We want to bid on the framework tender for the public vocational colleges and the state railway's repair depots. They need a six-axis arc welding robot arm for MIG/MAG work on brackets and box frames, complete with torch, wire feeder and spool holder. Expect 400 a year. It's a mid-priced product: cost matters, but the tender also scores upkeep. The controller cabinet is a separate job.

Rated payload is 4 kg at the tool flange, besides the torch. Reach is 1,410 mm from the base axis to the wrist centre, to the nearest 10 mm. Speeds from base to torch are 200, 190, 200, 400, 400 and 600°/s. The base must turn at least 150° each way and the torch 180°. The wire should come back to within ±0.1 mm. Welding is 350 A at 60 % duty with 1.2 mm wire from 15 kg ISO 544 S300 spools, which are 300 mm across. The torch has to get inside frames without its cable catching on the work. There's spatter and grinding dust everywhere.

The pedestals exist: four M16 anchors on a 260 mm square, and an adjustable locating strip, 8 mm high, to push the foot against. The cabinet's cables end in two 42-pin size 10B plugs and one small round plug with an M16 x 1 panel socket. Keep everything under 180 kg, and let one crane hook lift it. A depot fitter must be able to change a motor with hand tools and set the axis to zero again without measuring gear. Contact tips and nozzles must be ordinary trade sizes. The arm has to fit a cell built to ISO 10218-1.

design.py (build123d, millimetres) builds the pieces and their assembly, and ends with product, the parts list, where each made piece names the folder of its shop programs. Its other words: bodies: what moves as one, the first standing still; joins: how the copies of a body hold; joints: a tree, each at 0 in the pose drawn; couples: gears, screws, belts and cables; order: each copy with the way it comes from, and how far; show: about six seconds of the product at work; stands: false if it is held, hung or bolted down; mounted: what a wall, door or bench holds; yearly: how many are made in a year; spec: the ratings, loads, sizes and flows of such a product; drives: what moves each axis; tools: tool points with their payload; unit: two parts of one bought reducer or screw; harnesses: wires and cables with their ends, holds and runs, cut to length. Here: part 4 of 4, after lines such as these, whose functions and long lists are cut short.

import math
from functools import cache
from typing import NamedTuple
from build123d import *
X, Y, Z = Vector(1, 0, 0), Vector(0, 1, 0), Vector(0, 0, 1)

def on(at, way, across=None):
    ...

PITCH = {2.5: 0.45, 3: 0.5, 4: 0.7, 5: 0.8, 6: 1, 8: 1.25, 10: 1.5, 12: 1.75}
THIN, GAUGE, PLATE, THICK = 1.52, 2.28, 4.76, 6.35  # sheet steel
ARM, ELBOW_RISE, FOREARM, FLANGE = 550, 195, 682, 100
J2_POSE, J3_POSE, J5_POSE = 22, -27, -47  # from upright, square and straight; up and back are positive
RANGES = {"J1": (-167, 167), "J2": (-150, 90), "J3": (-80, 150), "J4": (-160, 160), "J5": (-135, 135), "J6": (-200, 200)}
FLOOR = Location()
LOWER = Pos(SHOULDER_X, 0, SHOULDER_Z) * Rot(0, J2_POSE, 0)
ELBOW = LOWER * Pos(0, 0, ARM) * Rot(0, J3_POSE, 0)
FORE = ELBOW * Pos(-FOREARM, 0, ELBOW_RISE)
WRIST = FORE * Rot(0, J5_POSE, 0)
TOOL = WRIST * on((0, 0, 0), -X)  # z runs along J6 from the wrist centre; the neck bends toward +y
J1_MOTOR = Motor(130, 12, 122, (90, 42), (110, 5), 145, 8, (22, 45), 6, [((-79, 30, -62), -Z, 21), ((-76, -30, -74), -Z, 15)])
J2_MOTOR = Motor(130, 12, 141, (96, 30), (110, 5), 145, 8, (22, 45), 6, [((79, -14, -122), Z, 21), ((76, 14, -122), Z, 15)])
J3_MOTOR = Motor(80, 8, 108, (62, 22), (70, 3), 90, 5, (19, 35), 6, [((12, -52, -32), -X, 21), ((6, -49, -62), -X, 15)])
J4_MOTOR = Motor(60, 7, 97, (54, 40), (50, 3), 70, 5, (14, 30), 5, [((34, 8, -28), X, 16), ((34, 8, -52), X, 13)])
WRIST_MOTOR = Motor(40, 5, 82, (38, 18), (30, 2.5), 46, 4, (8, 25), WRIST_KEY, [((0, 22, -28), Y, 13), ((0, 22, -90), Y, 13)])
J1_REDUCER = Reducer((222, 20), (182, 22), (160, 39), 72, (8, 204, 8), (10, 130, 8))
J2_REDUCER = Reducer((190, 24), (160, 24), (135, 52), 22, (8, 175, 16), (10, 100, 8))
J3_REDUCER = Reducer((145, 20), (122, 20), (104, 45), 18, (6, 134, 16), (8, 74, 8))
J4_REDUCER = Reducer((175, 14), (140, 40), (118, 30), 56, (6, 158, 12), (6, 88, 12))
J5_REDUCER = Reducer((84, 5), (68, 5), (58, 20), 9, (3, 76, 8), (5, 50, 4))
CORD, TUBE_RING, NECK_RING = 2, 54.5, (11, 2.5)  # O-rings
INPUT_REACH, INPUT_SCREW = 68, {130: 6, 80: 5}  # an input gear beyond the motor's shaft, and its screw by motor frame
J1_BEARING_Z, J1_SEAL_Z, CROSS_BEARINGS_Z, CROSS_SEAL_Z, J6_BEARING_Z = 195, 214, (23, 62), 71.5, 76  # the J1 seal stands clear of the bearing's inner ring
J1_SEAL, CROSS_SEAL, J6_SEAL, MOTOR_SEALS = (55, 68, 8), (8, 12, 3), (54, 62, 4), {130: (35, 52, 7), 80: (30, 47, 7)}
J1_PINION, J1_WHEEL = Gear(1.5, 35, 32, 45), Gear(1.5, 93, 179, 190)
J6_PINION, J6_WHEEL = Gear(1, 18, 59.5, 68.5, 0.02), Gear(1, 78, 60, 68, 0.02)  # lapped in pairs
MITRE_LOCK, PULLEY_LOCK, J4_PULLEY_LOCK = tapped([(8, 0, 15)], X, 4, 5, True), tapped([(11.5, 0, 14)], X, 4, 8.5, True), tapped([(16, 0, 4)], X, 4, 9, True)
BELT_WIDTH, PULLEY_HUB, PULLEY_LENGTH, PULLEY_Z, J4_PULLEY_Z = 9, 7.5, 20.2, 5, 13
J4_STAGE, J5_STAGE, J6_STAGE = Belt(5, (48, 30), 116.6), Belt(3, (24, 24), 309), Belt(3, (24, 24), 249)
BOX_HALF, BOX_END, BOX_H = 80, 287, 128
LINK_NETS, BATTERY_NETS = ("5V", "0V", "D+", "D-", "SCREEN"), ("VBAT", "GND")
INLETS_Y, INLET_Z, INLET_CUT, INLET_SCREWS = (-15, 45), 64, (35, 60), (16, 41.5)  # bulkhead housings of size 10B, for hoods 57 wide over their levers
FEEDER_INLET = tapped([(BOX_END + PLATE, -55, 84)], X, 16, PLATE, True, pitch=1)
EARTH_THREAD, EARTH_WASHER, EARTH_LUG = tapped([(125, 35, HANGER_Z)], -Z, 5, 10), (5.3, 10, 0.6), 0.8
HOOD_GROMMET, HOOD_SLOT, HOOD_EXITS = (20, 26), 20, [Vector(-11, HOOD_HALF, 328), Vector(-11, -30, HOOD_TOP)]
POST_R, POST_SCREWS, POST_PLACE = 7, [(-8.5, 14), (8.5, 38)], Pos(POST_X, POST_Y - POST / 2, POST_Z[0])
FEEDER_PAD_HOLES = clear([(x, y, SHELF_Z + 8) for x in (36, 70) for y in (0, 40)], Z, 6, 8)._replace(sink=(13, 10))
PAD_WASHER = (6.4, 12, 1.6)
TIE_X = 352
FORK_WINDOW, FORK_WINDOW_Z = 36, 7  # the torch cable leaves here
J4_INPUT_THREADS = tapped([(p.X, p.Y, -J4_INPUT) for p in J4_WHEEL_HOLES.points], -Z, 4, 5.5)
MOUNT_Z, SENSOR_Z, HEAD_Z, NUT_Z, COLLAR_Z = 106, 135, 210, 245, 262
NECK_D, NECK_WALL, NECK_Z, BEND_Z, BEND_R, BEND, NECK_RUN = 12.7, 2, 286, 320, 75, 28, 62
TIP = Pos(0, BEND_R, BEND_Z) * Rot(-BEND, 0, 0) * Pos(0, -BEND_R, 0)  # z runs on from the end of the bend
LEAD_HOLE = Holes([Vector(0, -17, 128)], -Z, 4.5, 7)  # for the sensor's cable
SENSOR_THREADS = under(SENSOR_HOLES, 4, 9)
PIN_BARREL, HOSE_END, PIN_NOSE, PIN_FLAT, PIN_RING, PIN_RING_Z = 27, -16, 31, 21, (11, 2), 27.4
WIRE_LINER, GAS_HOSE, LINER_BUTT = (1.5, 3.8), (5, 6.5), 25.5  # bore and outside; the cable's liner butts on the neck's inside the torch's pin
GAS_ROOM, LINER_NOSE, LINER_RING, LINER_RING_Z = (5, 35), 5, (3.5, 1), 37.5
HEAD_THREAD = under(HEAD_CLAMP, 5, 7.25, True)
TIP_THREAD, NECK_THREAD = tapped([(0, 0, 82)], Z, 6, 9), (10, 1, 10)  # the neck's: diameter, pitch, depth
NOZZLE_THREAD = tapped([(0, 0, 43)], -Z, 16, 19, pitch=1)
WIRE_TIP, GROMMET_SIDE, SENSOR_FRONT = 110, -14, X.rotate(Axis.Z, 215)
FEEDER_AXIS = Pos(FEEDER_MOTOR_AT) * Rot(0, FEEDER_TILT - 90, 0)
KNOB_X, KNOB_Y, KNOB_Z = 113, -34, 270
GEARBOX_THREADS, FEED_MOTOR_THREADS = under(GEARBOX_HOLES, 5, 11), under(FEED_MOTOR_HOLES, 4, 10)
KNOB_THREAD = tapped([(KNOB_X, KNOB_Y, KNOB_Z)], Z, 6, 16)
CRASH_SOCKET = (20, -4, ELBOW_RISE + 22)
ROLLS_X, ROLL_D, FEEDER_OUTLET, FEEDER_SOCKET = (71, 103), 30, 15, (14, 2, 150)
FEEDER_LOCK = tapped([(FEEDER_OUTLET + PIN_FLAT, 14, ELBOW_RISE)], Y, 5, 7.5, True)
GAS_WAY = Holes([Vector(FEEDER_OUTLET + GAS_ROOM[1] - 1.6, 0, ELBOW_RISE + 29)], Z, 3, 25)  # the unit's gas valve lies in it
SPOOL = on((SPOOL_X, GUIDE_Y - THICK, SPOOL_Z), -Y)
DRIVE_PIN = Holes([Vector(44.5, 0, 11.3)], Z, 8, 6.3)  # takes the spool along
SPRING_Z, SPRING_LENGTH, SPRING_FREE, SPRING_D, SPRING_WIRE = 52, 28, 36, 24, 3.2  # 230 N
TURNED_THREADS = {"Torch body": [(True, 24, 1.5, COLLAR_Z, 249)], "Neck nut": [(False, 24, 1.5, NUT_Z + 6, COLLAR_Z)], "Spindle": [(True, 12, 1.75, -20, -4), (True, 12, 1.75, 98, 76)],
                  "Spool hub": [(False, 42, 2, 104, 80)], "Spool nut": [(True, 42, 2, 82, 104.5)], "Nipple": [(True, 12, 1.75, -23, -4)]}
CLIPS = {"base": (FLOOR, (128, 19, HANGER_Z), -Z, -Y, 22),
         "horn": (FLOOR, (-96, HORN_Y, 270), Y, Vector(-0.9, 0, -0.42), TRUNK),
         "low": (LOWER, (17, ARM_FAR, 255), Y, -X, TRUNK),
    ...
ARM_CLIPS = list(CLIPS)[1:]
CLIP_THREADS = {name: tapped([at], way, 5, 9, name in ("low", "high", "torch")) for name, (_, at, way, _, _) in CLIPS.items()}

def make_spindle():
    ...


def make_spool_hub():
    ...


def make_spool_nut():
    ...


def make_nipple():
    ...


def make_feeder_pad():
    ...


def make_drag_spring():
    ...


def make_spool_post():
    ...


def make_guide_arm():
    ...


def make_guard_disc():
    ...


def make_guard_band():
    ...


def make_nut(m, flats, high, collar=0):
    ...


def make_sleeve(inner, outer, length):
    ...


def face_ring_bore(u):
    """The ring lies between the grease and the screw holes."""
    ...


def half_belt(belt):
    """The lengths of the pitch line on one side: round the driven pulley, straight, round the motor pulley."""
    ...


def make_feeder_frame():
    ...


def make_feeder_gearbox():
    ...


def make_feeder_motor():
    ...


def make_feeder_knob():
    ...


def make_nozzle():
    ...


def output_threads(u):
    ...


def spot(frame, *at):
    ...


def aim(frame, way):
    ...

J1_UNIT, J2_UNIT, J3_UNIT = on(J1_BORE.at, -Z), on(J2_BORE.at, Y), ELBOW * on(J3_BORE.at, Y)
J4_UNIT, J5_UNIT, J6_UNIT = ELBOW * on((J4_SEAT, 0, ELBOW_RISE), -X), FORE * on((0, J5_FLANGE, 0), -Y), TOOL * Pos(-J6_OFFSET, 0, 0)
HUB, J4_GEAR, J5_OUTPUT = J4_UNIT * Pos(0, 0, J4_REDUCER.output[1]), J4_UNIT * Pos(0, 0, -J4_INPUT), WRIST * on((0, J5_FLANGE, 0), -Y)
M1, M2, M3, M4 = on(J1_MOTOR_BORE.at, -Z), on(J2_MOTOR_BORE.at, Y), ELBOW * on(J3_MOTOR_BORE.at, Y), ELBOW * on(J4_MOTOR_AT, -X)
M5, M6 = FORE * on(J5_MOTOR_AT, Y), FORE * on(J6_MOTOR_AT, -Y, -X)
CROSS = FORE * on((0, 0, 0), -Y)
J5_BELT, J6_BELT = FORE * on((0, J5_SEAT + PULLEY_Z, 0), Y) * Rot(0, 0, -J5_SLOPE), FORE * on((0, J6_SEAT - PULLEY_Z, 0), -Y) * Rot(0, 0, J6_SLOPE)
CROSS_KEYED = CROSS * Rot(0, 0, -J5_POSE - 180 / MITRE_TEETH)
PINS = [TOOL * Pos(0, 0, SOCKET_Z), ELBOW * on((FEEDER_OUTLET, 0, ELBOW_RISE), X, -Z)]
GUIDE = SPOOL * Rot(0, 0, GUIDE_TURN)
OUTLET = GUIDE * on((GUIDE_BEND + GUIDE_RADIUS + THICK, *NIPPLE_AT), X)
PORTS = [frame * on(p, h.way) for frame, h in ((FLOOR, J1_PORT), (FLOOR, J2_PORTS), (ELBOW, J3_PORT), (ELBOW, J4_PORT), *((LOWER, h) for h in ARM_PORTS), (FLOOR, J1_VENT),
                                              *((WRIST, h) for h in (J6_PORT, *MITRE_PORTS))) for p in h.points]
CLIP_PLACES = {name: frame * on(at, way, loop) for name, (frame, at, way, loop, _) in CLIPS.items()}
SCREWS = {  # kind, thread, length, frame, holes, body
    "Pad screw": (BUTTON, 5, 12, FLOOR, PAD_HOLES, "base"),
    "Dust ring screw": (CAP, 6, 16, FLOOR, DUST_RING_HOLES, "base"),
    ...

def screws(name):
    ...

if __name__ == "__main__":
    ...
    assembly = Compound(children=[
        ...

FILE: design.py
        TOOL * TIP * make_nozzle(),  # Nozzle-1

        ELBOW * make_feeder_pad(),  # Feeder pad-1
        *[ELBOW * Pos(p) * make_sleeve(*PAD_WASHER) for p in FEEDER_PAD_HOLES.points],  # Pad washer
        ELBOW * make_feeder_frame(),  # Feeder frame-1
        ELBOW * make_feeder_gearbox(),  # Feeder gearbox-1
        ELBOW * FEEDER_AXIS * make_feeder_motor(),  # Feeder motor-1
        ELBOW * Pos(KNOB_X, KNOB_Y, KNOB_Z) * make_feeder_knob(),  # Feeder knob-1

        POST_PLACE * make_spool_post(),  # Spool post-1
        GUIDE * make_guide_arm(),  # Guide arm-1
        GUIDE * make_guard_disc(),  # Guard disc-1
        SPOOL * make_guard_band(),  # Guard band-1
        SPOOL * make_spindle(),  # Spindle-1
        OUTLET * make_nipple(),  # Nipple-1
        *[place * on((0, 0, -THICK), -Z) * make_nut(12, 18, 10.8) for place in (SPOOL, OUTLET)],  # Holder nut
        SPOOL * make_spool_hub(),  # Spool hub-1
        SPOOL * Pos(DRIVE_PIN.points[0] - Z * 5.5) * make_sleeve(0, 8.08, 16),  # Drive pin-1
        SPOOL * make_spool_nut(),  # Spool nut-1
        *[SPOOL * Pos(0, 0, z) * make_sleeve(12.5, 30, 2) for z in (SPRING_Z - 2, SPRING_Z + SPRING_LENGTH)],  # Drag washer
        SPOOL * Pos(0, 0, SPRING_Z) * make_drag_spring(),  # Drag spring-1
        SPOOL * Pos(0, 0, SPRING_Z + SPRING_LENGTH + 2) * make_nut(12, 18, 10.8, 3.6),  # Drag nut-1

        *screws("Pad screw"),  # Pad screw
        *screws("Dust ring screw"),  # Dust ring screw
        *screws("J1 stop screw"),  # J1 stop screw
        *screws("J1 carrier screw"),  # J1 carrier screw
        *screws("Tube screw"),  # Tube screw
        *screws("Board screw"),  # Board screw
        *screws("Lid screw"),  # Lid screw
        *screws("Socket plate screw"),  # Socket plate screw
        *screws("Inlet screw"),  # Inlet screw
        *screws("Base clip screw"),  # Base clip screw
        *screws("J1 case screw"),  # J1 case screw
        *screws("J1 motor screw"),  # J1 motor screw
        *screws("J2 case screw"),  # J2 case screw
        *screws("J2 motor screw"),  # J2 motor screw
        *screws("Hood screw"),  # Hood screw
        *screws("Post screw"),  # Post screw
        *screws("Guard screw"),  # Guard screw
        *screws("Horn clip screw"),  # Horn clip screw
        *screws("Well bracket screw"),  # Well bracket screw
        *screws("J1 pinion screw"),  # J1 pinion screw
        *screws("J2 gear screw"),  # J2 gear screw
        *screws("J3 gear screw"),  # J3 gear screw
        *screws("J2 carrier screw"),  # J2 carrier screw
        *screws("J3 carrier screw"),  # J3 carrier screw
        *screws("Low clip screw"),  # Low clip screw
        *screws("High clip screw"),  # High clip screw
        *screws("J3 case screw"),  # J3 case screw
        *screws("J3 motor screw"),  # J3 motor screw
        *screws("J4 case screw"),  # J4 case screw
        *screws("J4 motor screw"),  # J4 motor screw
        *screws("Gear cover screw"),  # Gear cover screw
        *screws("Slotted ring screw"),  # Slotted ring screw
        *screws("Top block screw"),  # Top block screw
        *screws("Side block screw"),  # Side block screw
        *screws("Feeder pad screw"),  # Feeder pad screw
        *screws("Gearbox screw"),  # Gearbox screw
        *screws("Feed motor screw"),  # Feed motor screw
        *screws("Earth screw"),  # Earth screw
        *screws("Short adapter screw"),  # Short adapter screw
        *screws("Long adapter screw"),  # Long adapter screw
        *screws("Liner screw"),  # Liner screw
        *screws("Body screw"),  # Body screw
        *screws("Feeder screw"),  # Feeder screw
        *screws("Lug clip screw"),  # Lug clip screw
        *screws("Case clip screw"),  # Case clip screw
        *screws("Torch clip screw"),  # Torch clip screw
        *screws("Liner bracket screw"),  # Liner bracket screw
        *screws("J4 pulley screw"),  # J4 pulley screw
        *screws("J4 wheel screw"),  # J4 wheel screw
        *screws("Hub screw"),  # Hub screw
        *screws("Root screw"),  # Root screw
        *screws("J5 case screw"),  # J5 case screw
        *screws("Trunnion screw"),  # Trunnion screw
        *screws("J5 motor screw"),  # J5 motor screw
        *screws("J6 motor screw"),  # J6 motor screw
        *screws("J5 plate screw"),  # J5 plate screw
        *screws("J6 plate screw"),  # J6 plate screw
        *screws("Near cover screw"),  # Near cover screw
        *screws("Far cover screw"),  # Far cover screw
        *screws("J5 input pulley screw"),  # J5 input pulley screw
        *screws("J5 motor pulley screw"),  # J5 motor pulley screw
        *screws("Cross pulley screw"),  # Cross pulley screw
        *screws("J6 motor pulley screw"),  # J6 motor pulley screw
        *screws("Cross mitre screw"),  # Cross mitre screw
        *screws("Input mitre screw"),  # Input mitre screw
        *screws("J6 pinion screw"),  # J6 pinion screw
        *screws("Ear screw"),  # Ear screw
        *screws("Planetary screw"),  # Planetary screw
        *screws("Cap screw"),  # Cap screw
        *screws("Retainer screw"),  # Retainer screw
        *screws("J6 wheel screw"),  # J6 wheel screw
        *screws("Mount screw"),  # Mount screw
        *screws("Sensor screw"),  # Sensor screw
        *screws("Torch pin screw"),  # Torch pin screw
        *screws("Feeder pin screw"),  # Feeder pin screw
    ])


# ---------------------------------------------------------------- the product

WHITE, BLACK, GREY, SMOKE = "#e9ecdc paint", "#1c1c1e paint", "#626266 paint", "#23261a smoked clear"
IRON, CAST, ALLOY, SHEET, MILD = "ductile iron", "aluminium A356", "aluminium 6061-T6", "steel DC01", "mild steel S235"
C45, GEAR_STEEL, BRASS, ACETAL, LAMINATE = "steel C45", "case-hardening steel 16MnCr5", "brass C360", "acetal (POM)", "phenolic laminate"
MADE = {
    "Base": (IRON, WHITE), "Turret": (IRON, WHITE), "Lower arm": (CAST, WHITE), "Elbow housing": (CAST, WHITE), "Forearm": (CAST, WHITE),
    "Near cover": (CAST, WHITE), "Far cover": (CAST, WHITE), "Wrist body": (CAST, WHITE), "Gear cover": (ALLOY, WHITE), "Wrist cap": (ALLOY, WHITE),
    "Stop buffer": ("rubber NBR", "#77777a rubber"),
    "Dust ring": ("structural steel S355", "blackened steel"), "Guard tube": (C45, "blackened steel"), "Datum pad": (MILD, "zinc steel"), "Battery lid": (SHEET, BLACK),
    "Socket plate": (MILD, BLACK), "Battery board": ("FR4", "green plastic"), "Motor hood": (SHEET, BLACK), "Tie bracket": (SHEET, "zinc steel"), "Seal collar": (ACETAL, "black plastic"),
    "J1 pinion": (GEAR_STEEL, "steel"), "J4 wheel": (ALLOY, "aluminium"), "J6 pinion": (GEAR_STEEL, "steel"), "J6 wheel": (GEAR_STEEL, "steel"),
    "J4 adapter": (ALLOY, WHITE), "J4 hub": (ALLOY, WHITE), "J4 liner": (ACETAL, "white plastic"), "Dust washer": ("rubber NBR", "black rubber"), "Slotted ring": ("aluminium 5052-H32", WHITE), "Zero block": (MILD, GREY),
    "Motor plate": (MILD, "zinc steel"), "Trunnion": (C45, "blackened steel"), "Cross shaft": (C45, "steel"), "Retainer": (SHEET, "blackened steel"), "Tool flange": (C45, "blackened steel"),
    "Insulator": (LAMINATE, "#77777a plastic"), "Torch mount": (ALLOY, "#77777a paint"), "Torch body": (BRASS, "nickel"), "Neck stem": (BRASS, "nickel"), "Neck nut": (LAMINATE, "black plastic"),
    "Swan neck": ("copper", "copper"), "Body sleeve": (LAMINATE, "#3a3a3c plastic"), "Feeder pad": (LAMINATE, "#4a4038 plastic"),
    "Spool post": (MILD, GREY), "Guide arm": (MILD, GREY), "Guard disc": ("PC", SMOKE), "Guard band": ("PC", SMOKE), "Spindle": (C45, "zinc steel"), "Nipple": (ACETAL, "black plastic"),
    "Spool hub": (ACETAL, "#3a3a3c plastic"), "Spool nut": (ACETAL, "black plastic"), "Drag spring": ("spring steel", "steel"),
}


def female(*patterns):
    return [{"male": False, "d": h.d, "pitch": h.pitch, "from": p, "to": p - h.way * h.depth} for h in patterns for p in h.points]


def thread(male, d, pitch, z0, z1):
    return {"male": male, "d": d, "pitch": pitch, "from": [0, 0, z0], "to": [0, 0, z1]}


def bought(name, grams, finish="steel", material="steel", threads=None, **more):
    return {"bought": name, "material": material, "finish": finish, "grams": grams, **({"threads": threads} if threads else {}), **more}


def servo(prefix, m, rating, grams, finish=BLACK):
    name = f"AC servo motor, {m.frame} frame, {rating}, with 24 V brake and absolute encoder"
    centre = [thread(False, INPUT_SCREW[m.frame], PITCH[INPUT_SCREW[m.frame]], m.shaft[1], m.shaft[1] - 16)] if m in (J2_MOTOR, J3_MOTOR) else None
    return {f"{prefix} motor": bought(name, 0.72 * grams, finish), f"{prefix} rotor": bought(name, 0.24 * grams, threads=centre), f"{prefix} encoder": bought(name, 0.04 * grams, "black plastic", "PA6")}


def cycloid(prefix, u, name, grams, gear, gear_grams):
    return {f"{prefix} reducer case": bought(name, 0.38 * grams, "blackened steel"), f"{prefix} reducer carrier": bought(name, 0.62 * grams, threads=female(output_threads(u))),
            f"{prefix} {gear}": bought(name, gear_grams), f"{prefix} case O-ring": {"bought": f"ORING {u.body[0] - 3.5}x{CORD}"}, f"{prefix} carrier O-ring": {"bought": f"ORING {face_ring_bore(u)}x{CORD}"}}


def strain_wave(prefix, u, name, grams, threads=None):
    return {f"{prefix} reducer case": bought(name, grams[0], "blackened steel"), f"{prefix} reducer output": bought(name, grams[1], threads=female(output_threads(u))),
            f"{prefix} reducer input": bought(name, grams[2], threads=threads)}


def seal(size, grams, form="A"):
    return bought("rotary shaft seal {} x {} x {}, type {}, nbr".format(*size, form), grams, "black rubber", "rubber")


def bearing(prefix, name, grams=0):
    return {f"{prefix} bearing {which} ring": bought(name, share * grams) if grams else {"bought": name} for which, share in (("inner", 0.35), ("outer", 0.65))}


FEEDER, SENSOR, PLANETARY = "four-roll wire feeder 24 V 60 W with gas valve", "torch collision sensor with switch 24 V", "precision planetary gearbox 32 mm with flange, 10 to 1, 3 arcmin, 3 N m, 6 N m peak"
TORCH_LEAD = "power pin of the coaxial MIG torch cable, 60 mm2, 350 A at 60 % duty"
PIECES = {
    **{name: {"folder": name.lower().replace(" ", "_"), "material": material, "finish": finish} for name, (material, finish) in MADE.items()},
    **{name: {"bought": f"{kind} M{m}x{length}", "finish": "zinc steel" if name in ("J2 motor screw", "J1 stop screw", "Earth screw", "Root screw") else "blackened steel"} for name, (kind, m, length, *_) in SCREWS.items()},
    **servo("J1", J1_MOTOR, "1.5 kW, 7.2 N m, 3000 rpm at most", 7500), **servo("J2", J2_MOTOR, "2 kW, 6.4 N m, 5000 rpm at most", 8600, "#2c2c30 paint"), **servo("J3", J3_MOTOR, "750 W, 2.4 N m, 5000 rpm at most", 3300),
    **servo("J4", J4_MOTOR, "400 W, 1.27 N m, 6000 rpm at most", 1600, "#76839b paint"), **servo("Wrist", WRIST_MOTOR, "100 W, 0.32 N m, 6000 rpm at most", 620),
    **cycloid("J1", J1_REDUCER, "hollow cycloidal reducer 50C with centre gear, 32.54 to 1, 490 N m", 13400, "centre gear", 1700),
    **cycloid("J2", J2_REDUCER, "cycloidal reducer 40E with input gear, 121 to 1, 412 N m", 9000, "input gear", 330),
    **cycloid("J3", J3_REDUCER, "cycloidal reducer 20E with input gear, 121 to 1, 167 N m", 4500, "input gear", 200),
    **strain_wave("J4", J4_REDUCER, "sealed strain wave reducer, size 40 with 46 bore, 50 to 1, 137 N m", (5200, 1600, 600), female(J4_INPUT_THREADS)),
    **strain_wave("J5", J5_REDUCER, "strain wave reducer, flat size 17 with input shaft, 80 to 1, 22 N m", (340, 300, 20)),
    "Planetary case": bought(PLANETARY, 150), "Planetary input": bought(PLANETARY, 15), "Planetary output": bought(PLANETARY, 35),
    **bearing("J1", "thin section ball bearing 6812, 60 x 78 x 10", 104), **bearing("J6", "crossed roller bearing 50 x 66 x 8, 7 kN", 76),
    **bearing("Liner", "sealed thin section ball bearing 6809, 45 x 58 x 7", 40), **bearing("J5", "BEARING 6805"), **bearing("Cross", "BEARING 688"),
    "J1 seal": seal(J1_SEAL, 18, "AS with dust lip"), "Cross seal": seal(CROSS_SEAL, 0.5), "J2 seal": seal(MOTOR_SEALS[130], 18), "J3 seal": seal(MOTOR_SEALS[80], 16), "J6 seal": seal(J6_SEAL, 5),
    "Mitre gear": bought("mitre gear, module 1, 20 teeth, bore 8 with keyway, hardened and lapped", 16, threads=female(MITRE_LOCK._replace(depth=4))),
    "Pulley": bought("timing pulley HTD 3M, 24 teeth, one set screw, bore 8 with keyway", 14, "aluminium", "aluminium 6061", female(PULLEY_LOCK._replace(depth=7.5))),
    "J4 pulley": bought("timing pulley HTD 5M, 30 teeth, one set screw, bore 14 with keyway", 65, "aluminium", "aluminium 6061", female(J4_PULLEY_LOCK)),
    **{f"{axis} belt": bought(f"timing belt HTD {belt.pitch}M, {BELT_WIDTH} wide, {2 * sum(half_belt(belt)):.0f} long", grams, "black rubber", "rubber", flexible=True)
       for axis, belt, grams in (("J4", J4_STAGE, 16), ("J5", J5_STAGE, 14), ("J6", J6_STAGE, 11))},
    "Grease plug": bought("screw plug DIN908 M10x1 with sealing edge", 7, "#77777a paint", threads=[thread(True, 10, 1, 0, -8)]),
    "Drain plug": bought("screw plug DIN908 M16x1.5 with sealing edge", 23, "#77777a paint", threads=[thread(True, 16, 1.5, 0, -12)]),
    "Vent plug": bought("headless screw plug DIN906 M8x1", 2.6, "zinc steel", threads=[thread(True, 8, 1, 0, -8)]),
    "Buffer": bought("polyurethane stop buffer 24 x 16 with M6 stud", 14, "#e6e6dc plastic", "polyurethane", [thread(True, 6, 1, 0, -10)]),
    **{name: bought("snap-in closing plug 50", 6, "#e9ecdc plastic", "LDPE") for name in ("Core plug", "Window plug")},
    "Base clip": bought(f"P-clip {CLIPS['base'][4]} mm, rubber-lined steel", 12, "black rubber"), "Clip": bought(f"P-clip {CLIPS['low'][4]} mm, rubber-lined steel", 10, "black rubber"),
    "Inlet": bought("heavy-duty bulkhead socket 10B, 42 pins, 250 V 10 A", 130, "#3a3a3c paint", "aluminium"),
    "Feeder inlet": bought("circular panel socket, 8 pins, 60 V 5 A, with cap", 40, "black plastic", "brass", [thread(True, 16, 1, 0, -9)]),
    "Feeder frame": bought(FEEDER, 1200, "#434345 paint", "aluminium", female(FEEDER_LOCK, CLIP_THREADS["torch"]._replace(depth=8))), "Feeder gearbox": bought(FEEDER, 900, GREY, "aluminium", female(GEARBOX_THREADS, KNOB_THREAD)),
    "Feeder motor": bought(FEEDER, 1900, BLACK, threads=female(FEED_MOTOR_THREADS)), "Feeder knob": bought(FEEDER, 15, "black plastic", "PA6", [thread(True, 6, 1, 0, -12)]),
    "Collision sensor": bought(SENSOR, 260, "aluminium", "aluminium", female(SENSOR_THREADS, HEAD_THREAD)), "Sensor housing": bought(SENSOR, 110, GREY, "aluminium"),
    "Sensor boot ring": bought(SENSOR, 4, "#b8701c plastic", "PA6"), "Sensor switch": bought(SENSOR, 20, "#8c8c8e plastic", "PA6"),
    "Mount bush": bought("insulating shoulder bush M4 x 14, shoulder 3 thick, glass-filled PPS", 0.8, "black plastic", "PPS-GF40"), "Neck liner": bought("neck liner 1.5 x 3.8 with nipple, a close-wound spiral of 1.15 wire", 20, flexible=True),
    "Neck O-ring": {"bought": "ORING {}x{}".format(*NECK_RING)}, "Tube O-ring": {"bought": f"ORING {TUBE_RING}x{CORD}"}, "Earth washer": bought("serrated lock washer DIN 6798 for M5", 0.25, "zinc steel"),
    "Grommet": bought("split rubber grommet for a 36 hole, cables of 18 and 2.4", 15, "black rubber", "rubber"), "Neck hose": bought("silicone insulating hose 13 x 19", 14, "black rubber", "silicone"),
    "Fork grommet": bought(f"rubber grommet for a {FORK_WINDOW} hole, bore 25", 9, "black rubber", "rubber"), "Stem hose": bought("silicone insulating hose 16 x 19", 3, "#c8c8c8 plastic", "silicone"),
    "Hood grommet": bought("split rubber grommet, bore {}, for a {} hole".format(*HOOD_GROMMET), 3, "black rubber", "rubber"),
    "Power pin": bought(TORCH_LEAD, 80, "brass", "brass"), "Pin boot": bought(TORCH_LEAD, 3, "black rubber", "rubber"), "Pin O-ring": {"bought": "ORING {}x{}".format(*PIN_RING)},
    "Wire liner": bought("steel wire liner {} x {} with gas-tight sleeve and brass head, cut to length".format(*WIRE_LINER), 6), "Liner O-ring": {"bought": "ORING {}x{}".format(*LINER_RING)},
    "Tip holder": bought("MIG tip holder with gas holes, M10x1 to M6", 16, "brass", "brass", [thread(True, 10, 1, NECK_RUN, 54), thread(True, 12, 1, NECK_RUN, 68), *female(TIP_THREAD)]),
    "Nozzle sleeve": bought("MIG nozzle insulator, ceramic, M12x1 to M16x1", 13, "white plastic", "ceramic", [thread(False, 12, 1, NECK_RUN, 68), thread(True, 16, 1, 60, 41)]),
    "Nozzle": bought("MIG gas nozzle 19 x 68, M16x1", 60, "nickel", "copper", female(NOZZLE_THREAD)),
    "Contact tip": bought("contact tip M6 x 36 for 1.2 mm wire", 12, "copper", "copper", [thread(True, 6, 1, 82, 74)]),
    "Neck pin": {"bought": "ISO2338 3x6"}, "Body pin": bought("zirconia dowel pin 4 x 8", 0.6, "white plastic", "ceramic"),
    "Ring dowel": {"bought": "ISO2338 8x20"}, "J2 dowel": {"bought": "ISO2338 10x20"}, "J3 dowel": {"bought": "ISO2338 8x20"}, "Root dowel": {"bought": "ISO2338 6x16"},
    "J2 washer": bought("hardened washer DIN 7349 for M10", 13, "blackened steel"), "J3 washer": bought("hardened washer DIN 7349 for M8", 9, "blackened steel"), "Adapter washer": {"bought": "ISO7089 M5"},
    "Root washer": bought("hardened washer ISO 7089 for M6, 300 HV", 1, "zinc steel"), "Ear washer": bought("hardened washer ISO 7089 for M5, 300 HV", 0.45, "blackened steel"),
    "Ear dowel": {"bought": "ISO2338 5x12"}, "Mount washer": {"bought": "ISO7089 M4"},
    "Cross key": bought("parallel key DIN 6885 A 2 x 2 x 10", 0.3), "Wave washer": bought("wave spring washer 12.5 x 15.6 for a 16 mm bearing, 30 N", 0.2, material="spring steel"),
    "Cover dowel": {"bought": "ISO2338 4x16"}, "Flange dowel": {"bought": "ISO2338 4x10"}, "Drive pin": bought("knurled dowel pin 8 x 16", 6, "blackened steel"),
    "Pad washer": {"bought": "ISO7089 M6"}, "Holder nut": {"bought": "ISO4032 M12", "finish": GREY}, "Drag nut": {"bought": "ISO7040 M12"}, "Drag washer": bought("large washer 12.5 x 30 x 2", 10),
}
PIECES["J4 encoder cap"] = bought(PIECES["J4 motor"]["bought"], 15, "#cfd0c6 plastic", "PA6")
for piece, threads in TURNED_THREADS.items():
    PIECES[piece]["threads"] = [thread(*t) for t in threads]
COUNTS = {"Hood grommet": 2, "Root washer": 8, "Ear washer": 4, "Ear dowel": 2, "Mount washer": 6, "Ring dowel": 2, "J2 dowel": 2, "J3 dowel": 2, "J2 washer": 8, "J3 washer": 8, "Adapter washer": 4, "Cross key": 2, "J6 seal": 2,
          "Datum pad": 2, "Inlet": 2, "Buffer": 4, "Pad washer": 4, "Mount bush": 6, "Core plug": 2, "Cover dowel": 2, "Zero block": 2, "Sensor boot ring": 2, "Holder nut": 2, "Drag washer": 2, "Wrist motor": 2,
          "Wrist encoder": 2, "Motor plate": 2, "Cross bearing inner ring": 2, "Cross bearing outer ring": 2, **{name: len(s[4].points) for name, s in SCREWS.items()}}


def copies(names):
    """From a list with commas: a name without a number stands for all copies of that piece."""
    return [copy for name in names.split(", ") for copy in ([name] if name[-1].isdigit() else [f"{name}-{k + 1}" for k in range(COUNTS.get(name, 1))])]


SENSOR_PARTS = "Collision sensor, Sensor housing, Sensor boot ring, Sensor switch"
BODIES = {
    "base": "Base, Drain plug, Datum pad, Dust ring, Ring dowel, Stop buffer, Guard tube, Tube O-ring, Earth washer, Battery lid, Battery board, Socket plate, Inlet, Feeder inlet, Base clip, J1 reducer carrier, J1 carrier O-ring",
    "turret": "Turret, J1 reducer case, J1 case O-ring, J1 bearing outer ring, J1 seal, Seal collar, J1 motor, J1 encoder, Motor hood, Hood grommet, J2 reducer case, J2 case O-ring, J2 seal, J2 motor, J2 encoder, Clip-1, "
              "Tie bracket-1, Grease plug-1, Grease plug-2, Grease plug-3, Grease plug-8, Spool post, Guide arm, Guard disc, Guard band, Spindle, Nipple, Holder nut, Drag washer, Drag spring, Drag nut",
    "lower arm": "Lower arm, J2 reducer carrier, J2 carrier O-ring, J3 reducer carrier, J3 carrier O-ring, J2 washer, J3 washer, J2 dowel, J3 dowel, Buffer, Core plug, Clip-2, Clip-3, Grease plug-6, Grease plug-7",
    "elbow": "Elbow housing, J3 reducer case, J3 case O-ring, J3 seal, J3 motor, J3 encoder, J4 reducer case, Gear cover, Cover dowel, Liner bearing outer ring, J4 belt, J4 adapter, Adapter washer, J4 motor, J4 encoder, J4 encoder cap, Dust washer, "
             "Slotted ring, Zero block, Clip-4, Clip-5, Tie bracket-2, Grease plug-4, Grease plug-5, Power pin-2, Pin boot-2, Pin O-ring-2, Wire liner, Liner O-ring, Clip-6, Window plug, "
             "Feeder pad, Pad washer, Feeder frame, Feeder gearbox, Feeder motor, Feeder knob",
    "forearm": "Forearm, J4 reducer output, J4 hub, Root dowel, Root washer, J4 liner, Liner bearing inner ring, Fork grommet, Wave washer, Near cover, Far cover, Wrist motor, Wrist encoder, Motor plate, J5 belt, J6 belt, "
               "J5 reducer case, Trunnion, Cross seal, J5 bearing inner ring, Cross bearing outer ring-2",
    "wrist": "Wrist body, J5 reducer output, J5 bearing outer ring, Cross bearing outer ring-1, Planetary case, Wrist cap, Retainer, J6 bearing outer ring, J6 seal, "
             "Ear washer, Ear dowel, Grease plug-9, Grease plug-10, Grease plug-11, Vent plug",
    "flange": f"Tool flange, J6 wheel, J6 bearing inner ring, Flange dowel, Insulator, Grommet, Torch mount, {SENSOR_PARTS}, Mount bush, Mount washer, Torch body, Body sleeve, Body pin, "
              "Power pin-1, Pin boot-1, Pin O-ring-1, Neck O-ring, Neck liner, Neck stem, Neck pin, Neck nut, Stem hose, Swan neck, Neck hose, Nozzle sleeve, Tip holder, Contact tip, Nozzle",
    "J1 centre gear": "J1 centre gear, J1 bearing inner ring", "J1 rotor": "J1 rotor, J1 pinion", "J2 rotor": "J2 rotor, J2 input gear", "J3 rotor": "J3 rotor, J3 input gear",
    "J4 input": "J4 reducer input, J4 wheel", "J4 rotor": "J4 rotor, J4 pulley", "J5 input": "J5 reducer input, Pulley-1", "J5 rotor": "Wrist rotor-1, Pulley-2",
    "J6 pinion": "Planetary output, J6 pinion", "J6 input": "Planetary input, Mitre gear-2", "cross shaft": "Cross shaft, Cross key, Mitre gear-1, Pulley-3, Cross bearing inner ring", "J6 rotor": "Wrist rotor-2, Pulley-4",
    "spool hub": "Spool hub, Drive pin, Spool nut",
}


def hinge(name, parent, child, frame, way=Z, pose=0, **more):
    limits = {"range": [limit - pose for limit in RANGES[name]]} if name in RANGES else {}
    return {"name": name, "type": "hinge", "on": parent, "moves": child, "at": frame.position, "axis": aim(frame, way), **limits, **more}


def put(names, frame=None, way=Z, travel=60):
    return {"put": [names] if names[0] == "@" else copies(names), **({"from": aim(frame, way), "travel": travel} if frame is not None else {})}


def drive(name):
    _, _, length, frame, holes, _ = SCREWS[name]
    return put(name, frame, holes.way, length + 1)


def group(name, frame, way, travel, *steps):
    """Built aside, then brought in."""
    return [{"group": name, "steps": list(steps)}, put("@" + name, frame, way, travel)]


def fit_cycloid(axis, frame):
    return [*group(f"{axis} reducer", frame, Z, 90, put(f"{axis} reducer case, {axis} reducer carrier"), put(f"{axis} case O-ring", frame, -Z, 30), put(f"{axis} carrier O-ring", frame, Z, 10)), drive(f"{axis} case screw")]


def fit_motor(axis, frame, gear, screw):
    parts = f"{axis} motor, {axis} rotor, {axis} encoder" + ", J4 encoder cap" * (axis == "J4")
    return [*group(f"{axis} drive", frame, -Z, 130, put(parts), put(f"{axis} {gear}", frame), drive(f"{axis} {screw}")), drive(f"{axis} motor screw")]


def fit_wrist_motor(axis, k, frame):  # the endless belt is looped over its pulleys, and the motor drawn back in its slots
    return [*group(f"{axis} drive", frame, Z, 140, put(f"Wrist motor-{k}, Wrist rotor-{k}, Wrist encoder-{k}"), put(f"Motor plate-{k}", frame), drive(f"{axis} motor screw"),
                   put(f"Pulley-{2 * k}", frame), drive(f"{axis} motor pulley screw")), {**put(f"{axis} belt"), "in_place": "wound"}, drive(f"{axis} plate screw")]


def fit_clip(copy, name):
    return [put(copy, CLIP_PLACES[name], Z, 20), drive(f"{name.capitalize()} clip screw")]


def fit_pin(k, name, *more):
    return [*group(f"{name} pin", PINS[k - 1], -Z, 50, put(f"Power pin-{k}, Pin boot-{k}"), put(f"Pin O-ring-{k}", PINS[k - 1], Z, 10), *more), drive(f"{name} pin screw")]


def rings(prefix, k=1):
    return f"{prefix} bearing inner ring-{k}, {prefix} bearing outer ring-{k}"


ORDER = [
    put("Base"), put("Drain plug", FLOOR, Y), put("Datum pad", FLOOR, -Y), drive("Pad screw"), put("Ring dowel", FLOOR), put("Dust ring", FLOOR), drive("Dust ring screw"),
    put("Stop buffer", FLOOR, -X), drive("J1 stop screw"), put("Battery board", FLOOR), drive("Board screw"),
    *group("turret", FLOOR, Z, 80, put("Turret"), put("Seal collar", J1_UNIT, Z, 90), put("J1 seal", J1_UNIT, Z, 90),
           *group("centre gear", J1_UNIT, Z, 90, put("J1 centre gear"), put(rings("J1"), J1_UNIT, -Z, 20)), *fit_cycloid("J1", J1_UNIT)),
    drive("J1 carrier screw"), put("Tube O-ring", FLOOR, -Z), put("Guard tube", FLOOR, -Z, 240), drive("Tube screw"),
    put("Grease plug-1, Grease plug-8", PORTS[0]), put("Tie bracket-1", FLOOR), drive("Well bracket screw"), *fit_motor("J1", M1, "pinion", "pinion screw"),
    *fit_cycloid("J2", J2_UNIT), put("J2 dowel", J2_UNIT), put("J2 seal", M2, -Z), put("Grease plug-2, Grease plug-3", PORTS[1]), *fit_motor("J2", M2, "input gear", "gear screw"),
    *group("lower arm", LOWER, Y, 60, put("Lower arm"), put("Core plug, Grease plug-6, Grease plug-7", LOWER, Y), put("Buffer-1, Buffer-2", LOWER, -X), put("Buffer-3, Buffer-4", LOWER, X)),
    put("J2 washer", LOWER, Y), drive("J2 carrier screw"),
    *group("elbow", ELBOW, -Y, 60, put("Elbow housing"), *fit_cycloid("J3", J3_UNIT), put("J3 dowel", J3_UNIT), put("J3 seal", M3, -Z),
           put("J4 reducer case, J4 reducer output, J4 reducer input", J4_UNIT, Z, 100), drive("J4 case screw"), put("J4 wheel", ELBOW, X, 40), drive("J4 wheel screw"), put("Cover dowel", ELBOW, X, 20),
           *group("gear cover", ELBOW, X, 40, put("Gear cover"), put(rings("Liner"), ELBOW, X), put("Tie bracket-2", ELBOW, X), drive("Liner bracket screw")),
           put("Gear cover screw", ELBOW, X, 200),
           *group("J4 drive", ELBOW, X, 60, put("J4 adapter"), put("J4 motor, J4 rotor, J4 encoder, J4 encoder cap", M4, -Z), put("J4 motor screw", M4, -Z, 180), put("J4 pulley", M4), drive("J4 pulley screw")),
           # With the adapter slid toward the wheel, the belt is led over both pulleys through the window; the adapter is then drawn back until the span has its tension.
           {**put("J4 belt"), "in_place": "wound"}, put("Adapter washer", ELBOW, X, 200), put("Short adapter screw, Long adapter screw", ELBOW, X, 200), put("Window plug", ELBOW, X, 20),
           *fit_motor("J3", M3, "input gear", "gear screw"), put("Grease plug-4", PORTS[3]), put("Grease plug-5", PORTS[4]),
           put("J4 hub", HUB), drive("Hub screw"), put("J4 liner", HUB, Z, 150), drive("Liner screw"), put("Dust washer", HUB), put("Slotted ring", HUB), drive("Slotted ring screw"),
           put("Zero block-1", ELBOW), drive("Top block screw"), put("Zero block-2", ELBOW, -Y), drive("Side block screw")),
    put("J3 washer", LOWER, Y), drive("J3 carrier screw"),
    put("Root dowel", HUB), put("Forearm", HUB), *(put(copy, HUB, Z, 23) for copy in copies("Root washer, Root screw")), put("Fork grommet", FORE, -X),
    *group("wrist body", FORE, -X, 130, put("Wrist body"), put("J6 seal-2", TOOL), put("Grease plug-9, Grease plug-10", PORTS[8]), put("Grease plug-11", PORTS[10]), put("Vent plug", WRIST, Y)),
    *group("J5 reducer", FORE, Y, 60, put("J5 reducer case, J5 reducer output, J5 reducer input"), put("Ear dowel", J5_OUTPUT), put("Pulley-1", FORE, Y), drive("J5 input pulley screw")),
    drive("J5 case screw"), put("Ear washer", WRIST, -Y, 10), put("Ear screw", WRIST, -Y, 125),

    *group("cross shaft", CROSS, Z, 80, put("Cross shaft"), put(rings("Cross", 2), CROSS), put("Wave washer", CROSS), put("Cross key-1", CROSS_KEYED, X),
           put("Mitre gear-1", CROSS, -Z), drive("Cross mitre screw"), put(rings("Cross"), CROSS, -Z),
           *group("trunnion", CROSS, Z, 40, put("Trunnion"), put(rings("J5"), CROSS, -Z), put("Cross seal", CROSS)), put("Cross key-2", CROSS_KEYED, X), put("Pulley-3", CROSS), drive("Cross pulley screw")),
    drive("Trunnion screw"),
    *group("J6 stage", TOOL, Z, 100, put("Planetary case, Planetary input, Planetary output"), put("Mitre gear-2", TOOL, -Z), drive("Input mitre screw"), put("J6 pinion", TOOL), drive("J6 pinion screw")),
    put("Planetary screw", TOOL),
    *group("J6 flange", TOOL, Z, 50, put("Wrist cap"), put(rings("J6"), TOOL, -Z), put("Retainer", TOOL, -Z), drive("Retainer screw"), put("J6 seal-1", TOOL), put("Tool flange", TOOL),
           put("J6 wheel", TOOL, -Z), drive("J6 wheel screw"), put("Flange dowel", TOOL)),
    drive("Cap screw"), *fit_wrist_motor("J5", 1, M5), *fit_wrist_motor("J6", 2, M6),
    put("Insulator", TOOL), put("Grommet", TOOL),
    *group("torch mount", TOOL, Z, 30, put("Torch mount"), put("Mount bush", TOOL), put("Mount washer", TOOL), put(SENSOR_PARTS, TOOL), drive("Sensor screw")), drive("Mount screw"),
    *group("torch body", TOOL, Z, 90, put("Torch body"), put("Body sleeve", TOOL, -Z), put("Body pin", TOOL, -Y), put("Neck O-ring", TOOL), *fit_pin(1, "Torch")), drive("Body screw"),
    *group("neck", TOOL, Z, 60, put("Neck stem"), put("Swan neck", TOOL), put("Neck pin", TOOL, Y), *({**put(name), "along": f"{rail}-1"} for name, rail in (("Neck nut", "Neck stem"), ("Stem hose", "Neck stem"), ("Neck hose", "Swan neck"))),
           put("Tip holder", TOOL * TIP), put("Nozzle sleeve", TOOL * TIP, Z, 90), put("Contact tip", TOOL * TIP), put("Nozzle", TOOL * TIP, Z, 90), {**put("Neck liner"), "in_place": "threaded"}),
    put("Feeder pad", ELBOW), put("Pad washer", ELBOW), drive("Feeder pad screw"),
    *group("feeder", ELBOW, X, 200, put("Feeder gearbox"), put("Feeder motor", ELBOW * FEEDER_AXIS), drive("Feed motor screw"), put("Feeder knob", ELBOW), put("Feeder frame", ELBOW, Y), drive("Gearbox screw")),
    drive("Feeder screw"), *fit_pin(2, "Feeder", put("Wire liner", PINS[1]), put("Liner O-ring", PINS[1], Z, 10)),
    # The base is on an open assembly stand. The harness is laid first, and each clip is then folded round it and screwed down.
    put("Earth washer", FLOOR, -Z), drive("Earth screw"), *fit_clip("Base clip", "base"), *(step for k, name in enumerate(ARM_CLIPS, 1) for step in fit_clip(f"Clip-{k}", name)),
    *group("socket plate", FLOOR, X, 40, put("Socket plate"), put("Inlet", FLOOR, X), drive("Inlet screw"), put("Feeder inlet", FLOOR, X)), drive("Socket plate screw"),
    put("Battery lid", FLOOR, X, 100), drive("Lid screw"), put("Motor hood", FLOOR, X, 220), drive("Hood screw"), put("Hood grommet-1", FLOOR, Y, 10), put("Hood grommet-2", FLOOR, Z, 10),
    put("Near cover", FORE, -Y), drive("Near cover screw"), put("Far cover", FORE, Y), drive("Far cover screw"),
    *group("spool post", FLOOR, -Y, 100, put("Spool post"), put("Guide arm", SPOOL), put("Spindle", SPOOL), put("Holder nut-1", SPOOL, -Z), put("Nipple", OUTLET), put("Holder nut-2", OUTLET, -Z, 20)),
    put("Post screw", FLOOR, -Y, 70), *group("spool guard", SPOOL, Z, 120, put("Guard disc"), put("Guard band", SPOOL)), drive("Guard screw"),
    *group("spool hub", SPOOL, Z, 120, put("Spool hub"), put("Drive pin", SPOOL)),
    put("Drag washer-1", SPOOL), put("Drag spring", SPOOL), put("Drag washer-2", SPOOL), put("Drag nut", SPOOL), put("Spool nut", SPOOL),
]
# Seals, dowels and bearings on bought or sliding shafts are drawn at nominal size; their tolerance class gives the grip
PRESSED = [("Seal collar", "Turret"), ("J1 seal", "Turret"), ("J2 seal", "Turret"), ("J1 bearing inner ring", "J1 centre gear"), ("J3 seal", "Elbow housing"), ("Ring dowel", "Base"),
           ("J2 dowel", "J2 reducer carrier"), ("J3 dowel", "J3 reducer carrier"), ("Liner bearing outer ring", "Gear cover"), ("Liner bearing inner ring", "J4 liner"), ("Root dowel", "J4 hub"),
           ("Cover dowel", "Elbow housing"), ("J4 liner", "J4 hub"), ("J5 bearing inner ring", "Trunnion"), ("Cross seal", "Trunnion"), ("Ear dowel", "J5 reducer output"),
           ("Cross bearing inner ring", "Cross shaft"), ("J6 seal-1", "Wrist cap"), ("J6 seal-2", "Wrist body"), ("Flange dowel", "Tool flange"),
           ("Body pin", "Torch body"), ("Neck pin", "Neck stem"), ("Drive pin", "Spool hub")]


# The cabinet holds the six servo drivers, the 24 V supply and the two-channel stop circuit, which cuts the drivers and drops the brakes.
# Power inlet: earth for the base, and for each axis U, V, W at 220 V from its driver, earth, and a 24 V brake output of 1 A at most.
# Signal inlet: for each encoder 5 V at 0.15 A, an RS-485 pair, and its screen, which is earthed at the driver; the battery board adds 3.6 V, which keeps the turn counts.
# Feeder inlet: from the welding set, 24 V at 2.5 A for the feed motor, the gas valve, and the collision switch of the stop circuit.
# The welding lead, the gas hose and the wire conduit from the spool's nipple belong to the installation, and go on the feeder's stud, gas nipple and wire inlet.
MOTORS = {  # frame, motor, copy, copy with the encoder's socket, plugs, mm2, amps at the joint's rated torque
    "J1": (M1, J1_MOTOR, "J1 motor-1", "J1 motor-1", ("M17 7", "M12 8"), 2.5, 8.5),
    "J2": (M2, J2_MOTOR, "J2 motor-1", "J2 motor-1", ("M17 7", "M12 8"), 2.5, 8),
    "J3": (M3, J3_MOTOR, "J3 motor-1", "J3 motor-1", ("M17 7", "M12 8"), 0.75, 4),
    "J4": (M4, J4_MOTOR, "J4 motor-1", "J4 motor-1", ("M12 power 6", "M8 8"), 0.34, 2.5),
    "J5": (M5, WRIST_MOTOR, "Wrist motor-1", "Wrist encoder-1", ("Micro-Fit 2x3", "Micro-Fit 2x4"), 0.25, 1),
    "J6": (M6, WRIST_MOTOR, "Wrist motor-2", "Wrist encoder-2", ("Micro-Fit 2x3", "Micro-Fit 2x4"), 0.25, 1),
}
POWER_CORES = {"U": "brown", "V": "black", "W": "grey", "PE": "green-yellow"}
BRAKE_CORES = {"BK+": "red", "BK-": "blue"}
ENCODER_CORES = dict(zip(LINK_NETS + BATTERY_NETS, ("red", "black", "blue", "violet", "screen", "orange", "brown")))
EARTH_MM2, BRAKE_MM2 = 0.75, 0.34  # the least for a motor's earth, the most for its brake
FEEDER_CORES = {"FEED+": ("red", 2.5), "FEED-": ("black", 2.5), "GAS+": ("orange", 0.3), "GAS-": ("blue", 0.3), "CRASH1": ("white", 0.02), "CRASH2": ("brown", 0.02)}


def placed(frame, at, way, word="along", **more):
    return {**more, "at": spot(frame, *at), word: aim(frame, Vector(way).normalized())}


def clip(name, copy):
    d = CLIPS[name][4]
    return placed(CLIP_PLACES[name], (d / 2 + 8, 0, d / 2 + 2.3), Y, by=copy, after=copy)


def run(start, length, stop, frame=FLOOR, *points, cover=None):
    via = [start, length, *(spot(frame, *p) for p in points), stop]
    return {"via": via, "cover": cover} if cover else via


ARM_HARNESS = {
    "name": "Arm", "after": "Feeder screw-4",
    "ends": {
        **{name: placed(FLOOR, (BOX_END + PLATE - 8, y, INLET_Z), -X, "out", on="Socket plate-1", drawn=copy, by="heavy-duty 42", amps=10, keyed="coding pins")
           for name, copy, y in zip(("power", "signals"), copies("Inlet"), INLETS_Y)},
        "welder": placed(FLOOR, FEEDER_INLET.points[0] - X * 9, -X, "out", on="Socket plate-1", drawn="Feeder inlet-1", by="M17 8"),
        "feeder": placed(ELBOW, FEEDER_SOCKET, Y, "out", on="Feeder frame-1", by="M12 power 6"),
        "earth": placed(FLOOR, EARTH_THREAD.points[0] - Z * EARTH_WASHER[2], X, "out", on="Earth screw-1", by="ring M5", row=-Z, after="Earth screw-1"),
        "link": {"board": "Battery board-1", "ref": "J7"},
        **{f"{axis} battery": {"board": "Battery board-1", "ref": axis, "keyed": "numbered sleeves"} for axis in MOTORS},
        **{f"{axis} {use}": placed(frame, at, out, "out", on=copy, by=plug, keyed="numbered sleeves") for axis, (frame, m, *hosts, plugs, _, _) in MOTORS.items()
           for use, (at, out, _), copy, plug in zip(("motor", "encoder"), m.sockets, hosts, plugs)},
    },
    "holds": {
        "box": placed(FLOOR, (162, 0, 40.7), -X), "base": clip("base", "Base clip-1"),
        "well": placed(FLOOR, (0, -17.5, 264), Z, tie="Tie bracket-1"), "turret": placed(FLOOR, (0, -17, 286), (0, 0.05, 1)),
        "roof": placed(FLOOR, HOOD_EXITS[1] + Z * 10, Z),
        **{name: clip(name, f"Clip-{k + 1}") for k, name in enumerate(ARM_CLIPS[:-1])},
        "elbow": placed(ELBOW, (-72, 117, 210), (1, -0.3, -0.12)), "saddle": placed(ELBOW, (-48, 20, 116), (-0.2, -1, -0.1)),
        "liner": placed(ELBOW, (-42, 4, ELBOW_RISE - 18), -X, tie="Tie bracket-2"),
        "neck": placed(FORE, (TIE_X, 0, -18), -X, tie="Forearm-1"), "bay": placed(FORE, (TIE_X - 22, 0, -18), -X),
    },
    "runs": [  # the phases lie in spatter-proof sleeves all the way, loose and greased, so that each twists by itself
        run("power", 215, "box", FLOOR, (250, -32, 78), (228, -50, 50), (218, -12, 26), cover="sleeve"), run("power", 275, "earth", FLOOR, (245, 10, 85), (215, 50, 50)),  # with these loops the socket plate stands 80 off
        run("welder", 230, "box", FLOOR, (245, -58, 100), (205, -58, 90), (200, -35, 45), cover="sleeve"), run("signals", 180, "link", FLOOR, (245, 50, 50), (212, 42, 65), (228, 28, 88)),
        *(run(f"{axis} battery", length, "box") for axis, length in zip(MOTORS, (112, 106, 102, 102, 106, 112))),
        run("box", 34, "base", cover="sleeve"), run("base", 364, "well", FLOOR, (65, 0, 22), (12, 0, 36), (0, 0, 90), (0, 0, 170), (0, -8, 222), cover="sleeve"), run("well", 22, "turret", cover="sleeve"),
        run("turret", 175, "J1 motor", FLOOR, (-10, 12, 335), (0, -5, 372), cover="sleeve"), run("turret", 180, "J1 encoder", FLOOR, (-12, -15, 335), (0, 5, 372)),
        run("turret", 122, "roof", cover="sleeve"), run("roof", 115, "J2 motor", FLOOR, (-38, -38, 445), cover="sleeve"), run("roof", 125, "J2 encoder", FLOOR, (-35, -45, 432)),
        run("turret", 430, "horn", FLOOR, (-8, 20, 326), HOOD_EXITS[0], (-4, 125, 305), (5, 172, 255), (-35, 188, 203), (-88, 187, 218), cover="sleeve"),
        run("horn", 455, "low", FLOOR, (-145, 185, 350), (-155, 185, 450), (-110, 172, 560), cover="sleeve"), run("low", 50, "high", cover="sleeve"),
        run("high", 460, "lug", FLOOR, (0, 165, 800), (22, 182, 900), (8, 182, 1000), (-40, 170, 1038), cover="sleeve"),
        run("lug", 170, "case", ELBOW, (-175, 152, 160), (-162, 132, 204), cover="sleeve"), run("case", 36.8, "elbow", cover="sleeve"),
        run("elbow", 142, "feeder", ELBOW, (-12, 88, 180), cover="sleeve"), run("elbow", 172, "saddle", ELBOW, (-32, 92, 178), (-34, 58, 128), cover="sleeve"),
        run("saddle", 46, "J4 motor", cover="sleeve"), run("saddle", 65, "J4 encoder"),
        run("saddle", 125, "J3 motor", ELBOW, (-62, -25, 100), (-66, -42, 66), cover="sleeve"), run("saddle", 150, "J3 encoder", ELBOW, (-66, -40, 98), (-66, -70, 66)),
        run("elbow", 200, "liner", ELBOW, (-15, 80, 200), (2, 35, 184), cover="sleeve"),
        run("liner", 300, "neck", ELBOW, (-100, 0, ELBOW_RISE - 12), (-200, 0, ELBOW_RISE - 12), cover="sleeve"), run("neck", 22, "bay", cover="sleeve"),
        run("bay", 48, "J5 motor", cover="sleeve"), run("bay", 60, "J5 encoder"),
        run("bay", 115, "J6 motor", FORE, (275, -32, -22), cover="sleeve"), run("bay", 110, "J6 encoder", FORE, (275, 21, -22)),
    ],
    "wires": [
        ["PE", "power.37", "earth.1", "2.5 mm2 flex green-yellow"],
        *([net if net == "PE" else f"{axis}_{net}", f"power.{6 * k + i + 1}", f"{axis} motor.{i + 1}", f"{max(mm2, EARTH_MM2 * (net == 'PE'))} mm2 flex 600 V {colour}", 0 if net == "PE" else amps]
          for k, (axis, (*_, mm2, amps)) in enumerate(MOTORS.items()) for i, (net, colour) in enumerate(POWER_CORES.items())),
        *([f"{axis}_{net}", f"power.{6 * k + i}", f"{axis} motor.{i}", f"{min(mm2, BRAKE_MM2)} mm2 flex {colour}", 0.8]
          for k, (axis, (*_, mm2, _)) in enumerate(MOTORS.items()) for i, (net, colour) in enumerate(BRAKE_CORES.items(), 5)),
        *([net, f"welder.{i}", f"feeder.{i}", f"0.34 mm2 flex {colour}", amps] for i, (net, (colour, amps)) in enumerate(FEEDER_CORES.items(), 1)),
    ],
    "cables": [
        *({"kind": "6x0.08 screened twisted PTFE torsion robot cable", "d": 3.2, "from": f"{axis} battery", "to": f"{axis} encoder",
           "cores": [[f"{axis}_{net}" if net in LINK_NETS else net, str(i), str(i), colour, 0.15] for i, (net, colour) in enumerate(ENCODER_CORES.items(), 1)]} for axis in MOTORS),
        *({"kind": "4x0.14 screened twisted PTFE cable", "d": 3.2, "from": "signals", "to": "link",
           "cores": [[f"{axis}_{net}", str(i), str(i), ENCODER_CORES[net], 0.15] for i, net in enumerate(LINK_NETS, len(LINK_NETS) * k + 1)]} for k, axis in enumerate(MOTORS)),
    ],
}
WELDING_AMPS, WELDING_ROPES = 350 * math.sqrt(0.6), 24  # 350 A at 60 % duty, on 60 mm2
HOSE_MOUTH = ((WIRE_LINER[1] + GAS_HOSE[1]) / 4, 0, 2 - PIN_BARREL)
TORCH_CABLE = {  # coaxial: the wire liner lies in the gas tube, and the copper ropes round it; a power pin is swaged on each end, the feeder's after threading
    "name": "Torch", "after": "Feeder pin screw-1",
    "ends": {"feeder": placed(PINS[1], (0, 0, -PIN_BARREL), -Z, "out", on="Power pin-2", by="ferrule", pitch=0.5, fitted_in_place=True),
             "torch": placed(PINS[0], (0, 0, -PIN_BARREL), -Z, "out", on="Power pin-1", by="mould", pitch=0.5)},
    "holds": {"clip": clip("torch", "Clip-6"), "grommet": placed(TOOL, (0, 0, FLANGE + 2), Z, by="Grommet-1")},
    "runs": [run("feeder", 16, "clip", cover="sleeve"), run("clip", 795, "grommet", FORE, (580, 0, 6), (470, 0, 6), (300, 0, 0), (186, 0, 8), (70, 0, 22), cover="sleeve"),
             run("grommet", 66, "torch", cover="sleeve")],
    "wires": [["WELD", f"feeder.{i}", f"torch.{i}", "2.5 mm2 flex PTFE black", round(WELDING_AMPS / WELDING_ROPES, 1)] for i in range(1, WELDING_ROPES + 1)],
    "cables": [{"kind": kind, "d": size[1], "from": "feeder", "to": "torch"} for kind, size in (("black PTFE gas hose", GAS_HOSE), ("black-sleeved steel wire liner, inside the gas tube", WIRE_LINER))],
}
CRASH_PAIR = [[net, str(i), str(i), *FEEDER_CORES[net]] for i, net in enumerate(("CRASH1", "CRASH2"), 1)]
SENSOR_CABLE = {  # beside the torch cable
    "name": "Sensor", "after": "Feeder screw-4",
    "ends": {"feeder": placed(ELBOW, CRASH_SOCKET, -X, "out", on="Feeder frame-1", by="JST XH 2", fitted_in_place=True),
             "sensor": placed(TOOL, (0, LEAD_HOLE.points[0].Y, SENSOR_Z), -Z, "out", on="Collision sensor-1", by="lead", after="Collision sensor-1")},
    "holds": {"grommet": placed(TOOL, (0, GROMMET_SIDE, FLANGE + 2), Z, by="Grommet-1")},
    "runs": [run("feeder", 835, "grommet", FORE, (580, -12, 10), (470, -12, 10), (300, -12, 2), (186, -10.5, 10), (70, -11, 28)), run("grommet", 35, "sensor")],
    "cables": [{"kind": "2x0.14 PTFE robot cable", "d": 2.4, "from": "feeder", "to": "sensor", "cores": CRASH_PAIR}],
}
SENSOR_LEAD = {
    "name": "Collision switch", "after": "Body screw-1",
    "ends": {"switch": placed(TOOL, (0, -33, HEAD_Z - 4), -Z, "out", on="Sensor switch-1", by="lead"),
             "lug": placed(TOOL, (0, -33, SENSOR_Z + 4), Z, "out", on="Collision sensor-1", by="mould")},
    "runs": [run("switch", 74, "lug", TOOL, (-11, -40, 172))],  # bowed: the head's full tilt takes up 4.5
    "cables": [{"kind": "2x0.14 robot cable", "from": "switch", "to": "lug", "cores": CRASH_PAIR}],
}

product = {
    "name": "Six-axis arc welding robot",
    "yearly": 400,
    "pieces": PIECES,
    "bodies": {body: copies(", ".join([names, *(name for name, s in SCREWS.items() if s[5] == body)])) for body, names in BODIES.items()},
    "joins": [*([copy, f"{seat}-1", "press"] for names, seat in PRESSED for copy in copies(names)),
              *([copy, "Lower arm-1", "snap"] for copy in copies("Core plug")), ["Grommet-1", "Insulator-1", "snap"], ["Fork grommet-1", "Forearm-1", "snap"],
              *([copy, "Motor hood-1", "snap"] for copy in copies("Hood grommet")), ["Window plug-1", "Gear cover-1", "snap"],
              ["Guide arm-1", "Spool post-1", "weld"],  # MAG fillets
              ["Guard band-1", "Guard disc-1", "glue"],  # solvent cement
              ["Body sleeve-1", "Torch body-1", "glue"],  # epoxy
              ["Collision sensor-1", "Body sleeve-1", "clamp"],
              ["Swan neck-1", "Neck stem-1", "solder"]],  # silver brazed with a flame
    "joints": [
        hinge("J1", "base", "turret", J1_UNIT, -Z), hinge("J2", "turret", "lower arm", J2_UNIT, pose=J2_POSE), hinge("J3", "lower arm", "elbow", J3_UNIT, pose=J3_POSE),
        hinge("J4", "elbow", "forearm", HUB), hinge("J5", "forearm", "wrist", FORE, Y, J5_POSE), hinge("J6", "wrist", "flange", TOOL * Pos(0, 0, J6_BEARING_Z)),
        *(hinge(name, parent, name, frame) for name, parent, frame in (
            ("J1 centre gear", "turret", J1_UNIT), ("J1 rotor", "turret", M1), ("J2 rotor", "turret", M2), ("J3 rotor", "elbow", M3), ("J4 input", "elbow", J4_UNIT), ("J4 rotor", "elbow", M4),
            ("J5 input", "forearm", J5_BELT), ("J5 rotor", "forearm", M5), ("J6 pinion", "wrist", J6_UNIT * Pos(0, 0, 50)), ("J6 input", "wrist", J6_UNIT * Pos(0, 0, 26)),
            ("cross shaft", "wrist", J6_BELT), ("J6 rotor", "forearm", M6))),
        hinge("spool", "turret", "spool hub", SPOOL, holds_by=["Drag washer-1", "Spool hub-1"]),
    ],
    "couples": [
        {"follows": "J1 centre gear", "drive": "J1", "ratio": 32.54, "between": ["J1 centre gear-1", "J1 reducer carrier-1"], "unit": True},
        {"follows": "J1 rotor", "drive": "J1 centre gear", "ratio": -J1_WHEEL.teeth / J1_PINION.teeth, "between": ["J1 pinion-1", "J1 centre gear-1"]},
        {"follows": "J2 rotor", "drive": "J2", "ratio": 121, "between": ["J2 input gear-1", "J2 reducer carrier-1"], "unit": True},
        {"follows": "J3 rotor", "drive": "J3", "ratio": -121, "between": ["J3 input gear-1", "J3 reducer carrier-1"], "unit": True},
        {"follows": "J4 input", "drive": "J4", "ratio": -50, "between": ["J4 reducer input-1", "J4 reducer output-1"], "unit": True},
        {"follows": "J4 rotor", "drive": "J4 input", "between": ["J4 pulley-1", "J4 wheel-1"], "belt": "J4 belt-1"},
        {"follows": "J5 input", "drive": "J5", "ratio": -80, "between": ["J5 reducer input-1", "J5 reducer output-1"], "unit": True},
        {"follows": "J5 rotor", "drive": "J5 input", "between": ["Pulley-2", "Pulley-1"], "belt": "J5 belt-1"},
        {"follows": "J6 pinion", "drive": "J6", "ratio": -J6_WHEEL.teeth / J6_PINION.teeth, "between": ["J6 pinion-1", "J6 wheel-1"]},
        {"follows": "J6 input", "drive": "J6 pinion", "ratio": 10, "between": ["Planetary input-1", "Planetary output-1"], "unit": True},
        {"follows": "cross shaft", "drive": "J6 input", "ratio": 1, "between": ["Mitre gear-1", "Mitre gear-2"]},
        {"follows": "J6 rotor", "drive": "cross shaft", "between": ["Pulley-4", "Pulley-3"], "belt": "J6 belt-1"},
    ],
    "drives": [
        {"joint": "J1", "by": ["J1 motor-1", "J1 rotor-1"], "rated": 490, "peak": 1225, "speed": 200, "brake": True},
        {"joint": "J2", "by": ["J2 motor-1", "J2 rotor-1"], "rated": 412, "peak": 1029, "speed": 190, "brake": True},
        {"joint": "J3", "by": ["J3 motor-1", "J3 rotor-1"], "rated": 167, "peak": 412, "speed": 200, "brake": True},
        {"joint": "J4", "by": ["J4 motor-1", "J4 rotor-1"], "rated": 68, "peak": 200, "speed": 400, "brake": True},
        {"joint": "J5", "by": ["Wrist motor-1", "Wrist rotor-1"], "rated": 17, "peak": 43, "speed": 400, "brake": True},
        {"joint": "J6", "by": ["Wrist motor-2", "Wrist rotor-2"], "rated": 9, "peak": 22, "speed": 600, "brake": True, "with": "J5"},
    ],
    "tools": [{"on": "Tool flange-1", "at": spot(TOOL, 0, 0, FLANGE), "payload_kg": 4}],
    "harnesses": [ARM_HARNESS, TORCH_CABLE, SENSOR_CABLE, SENSOR_LEAD],
    "order": ORDER,
    "show": [
        {"move": {"J1": -35, "J2": -48, "J3": 8, "J4": 25, "J5": 0, "J6": -100}, "seconds": 1.5},
        {"move": {"J1": 15, "J2": -48, "J3": 8, "J4": -25, "J5": 0, "J6": -100}, "seconds": 2, "steady": True},
        {"move": {"J1": 25, "J2": -34, "J3": -6, "J4": 0, "J5": 20, "J6": 105}, "seconds": 1.5},
        {"move": {"J1": 0, "J2": 0, "J3": 0, "J4": 0, "J5": 0, "J6": 0}, "seconds": 1.3},
    ],
    "stands": False,
    "mounted": ["Base-1"],
    "spec": {"grams": 161000,
             "flows": [{"of": "argon", "bar": 2, "in": spot(ELBOW, GAS_WAY.points[0] - Z * 2), "out": spot(PINS[1], *HOSE_MOUTH)},
                       {"of": "argon", "bar": 2, "in": spot(PINS[0], *HOSE_MOUTH), "out": spot(TOOL * TIP, 5.5, 0, 100)}]},
}
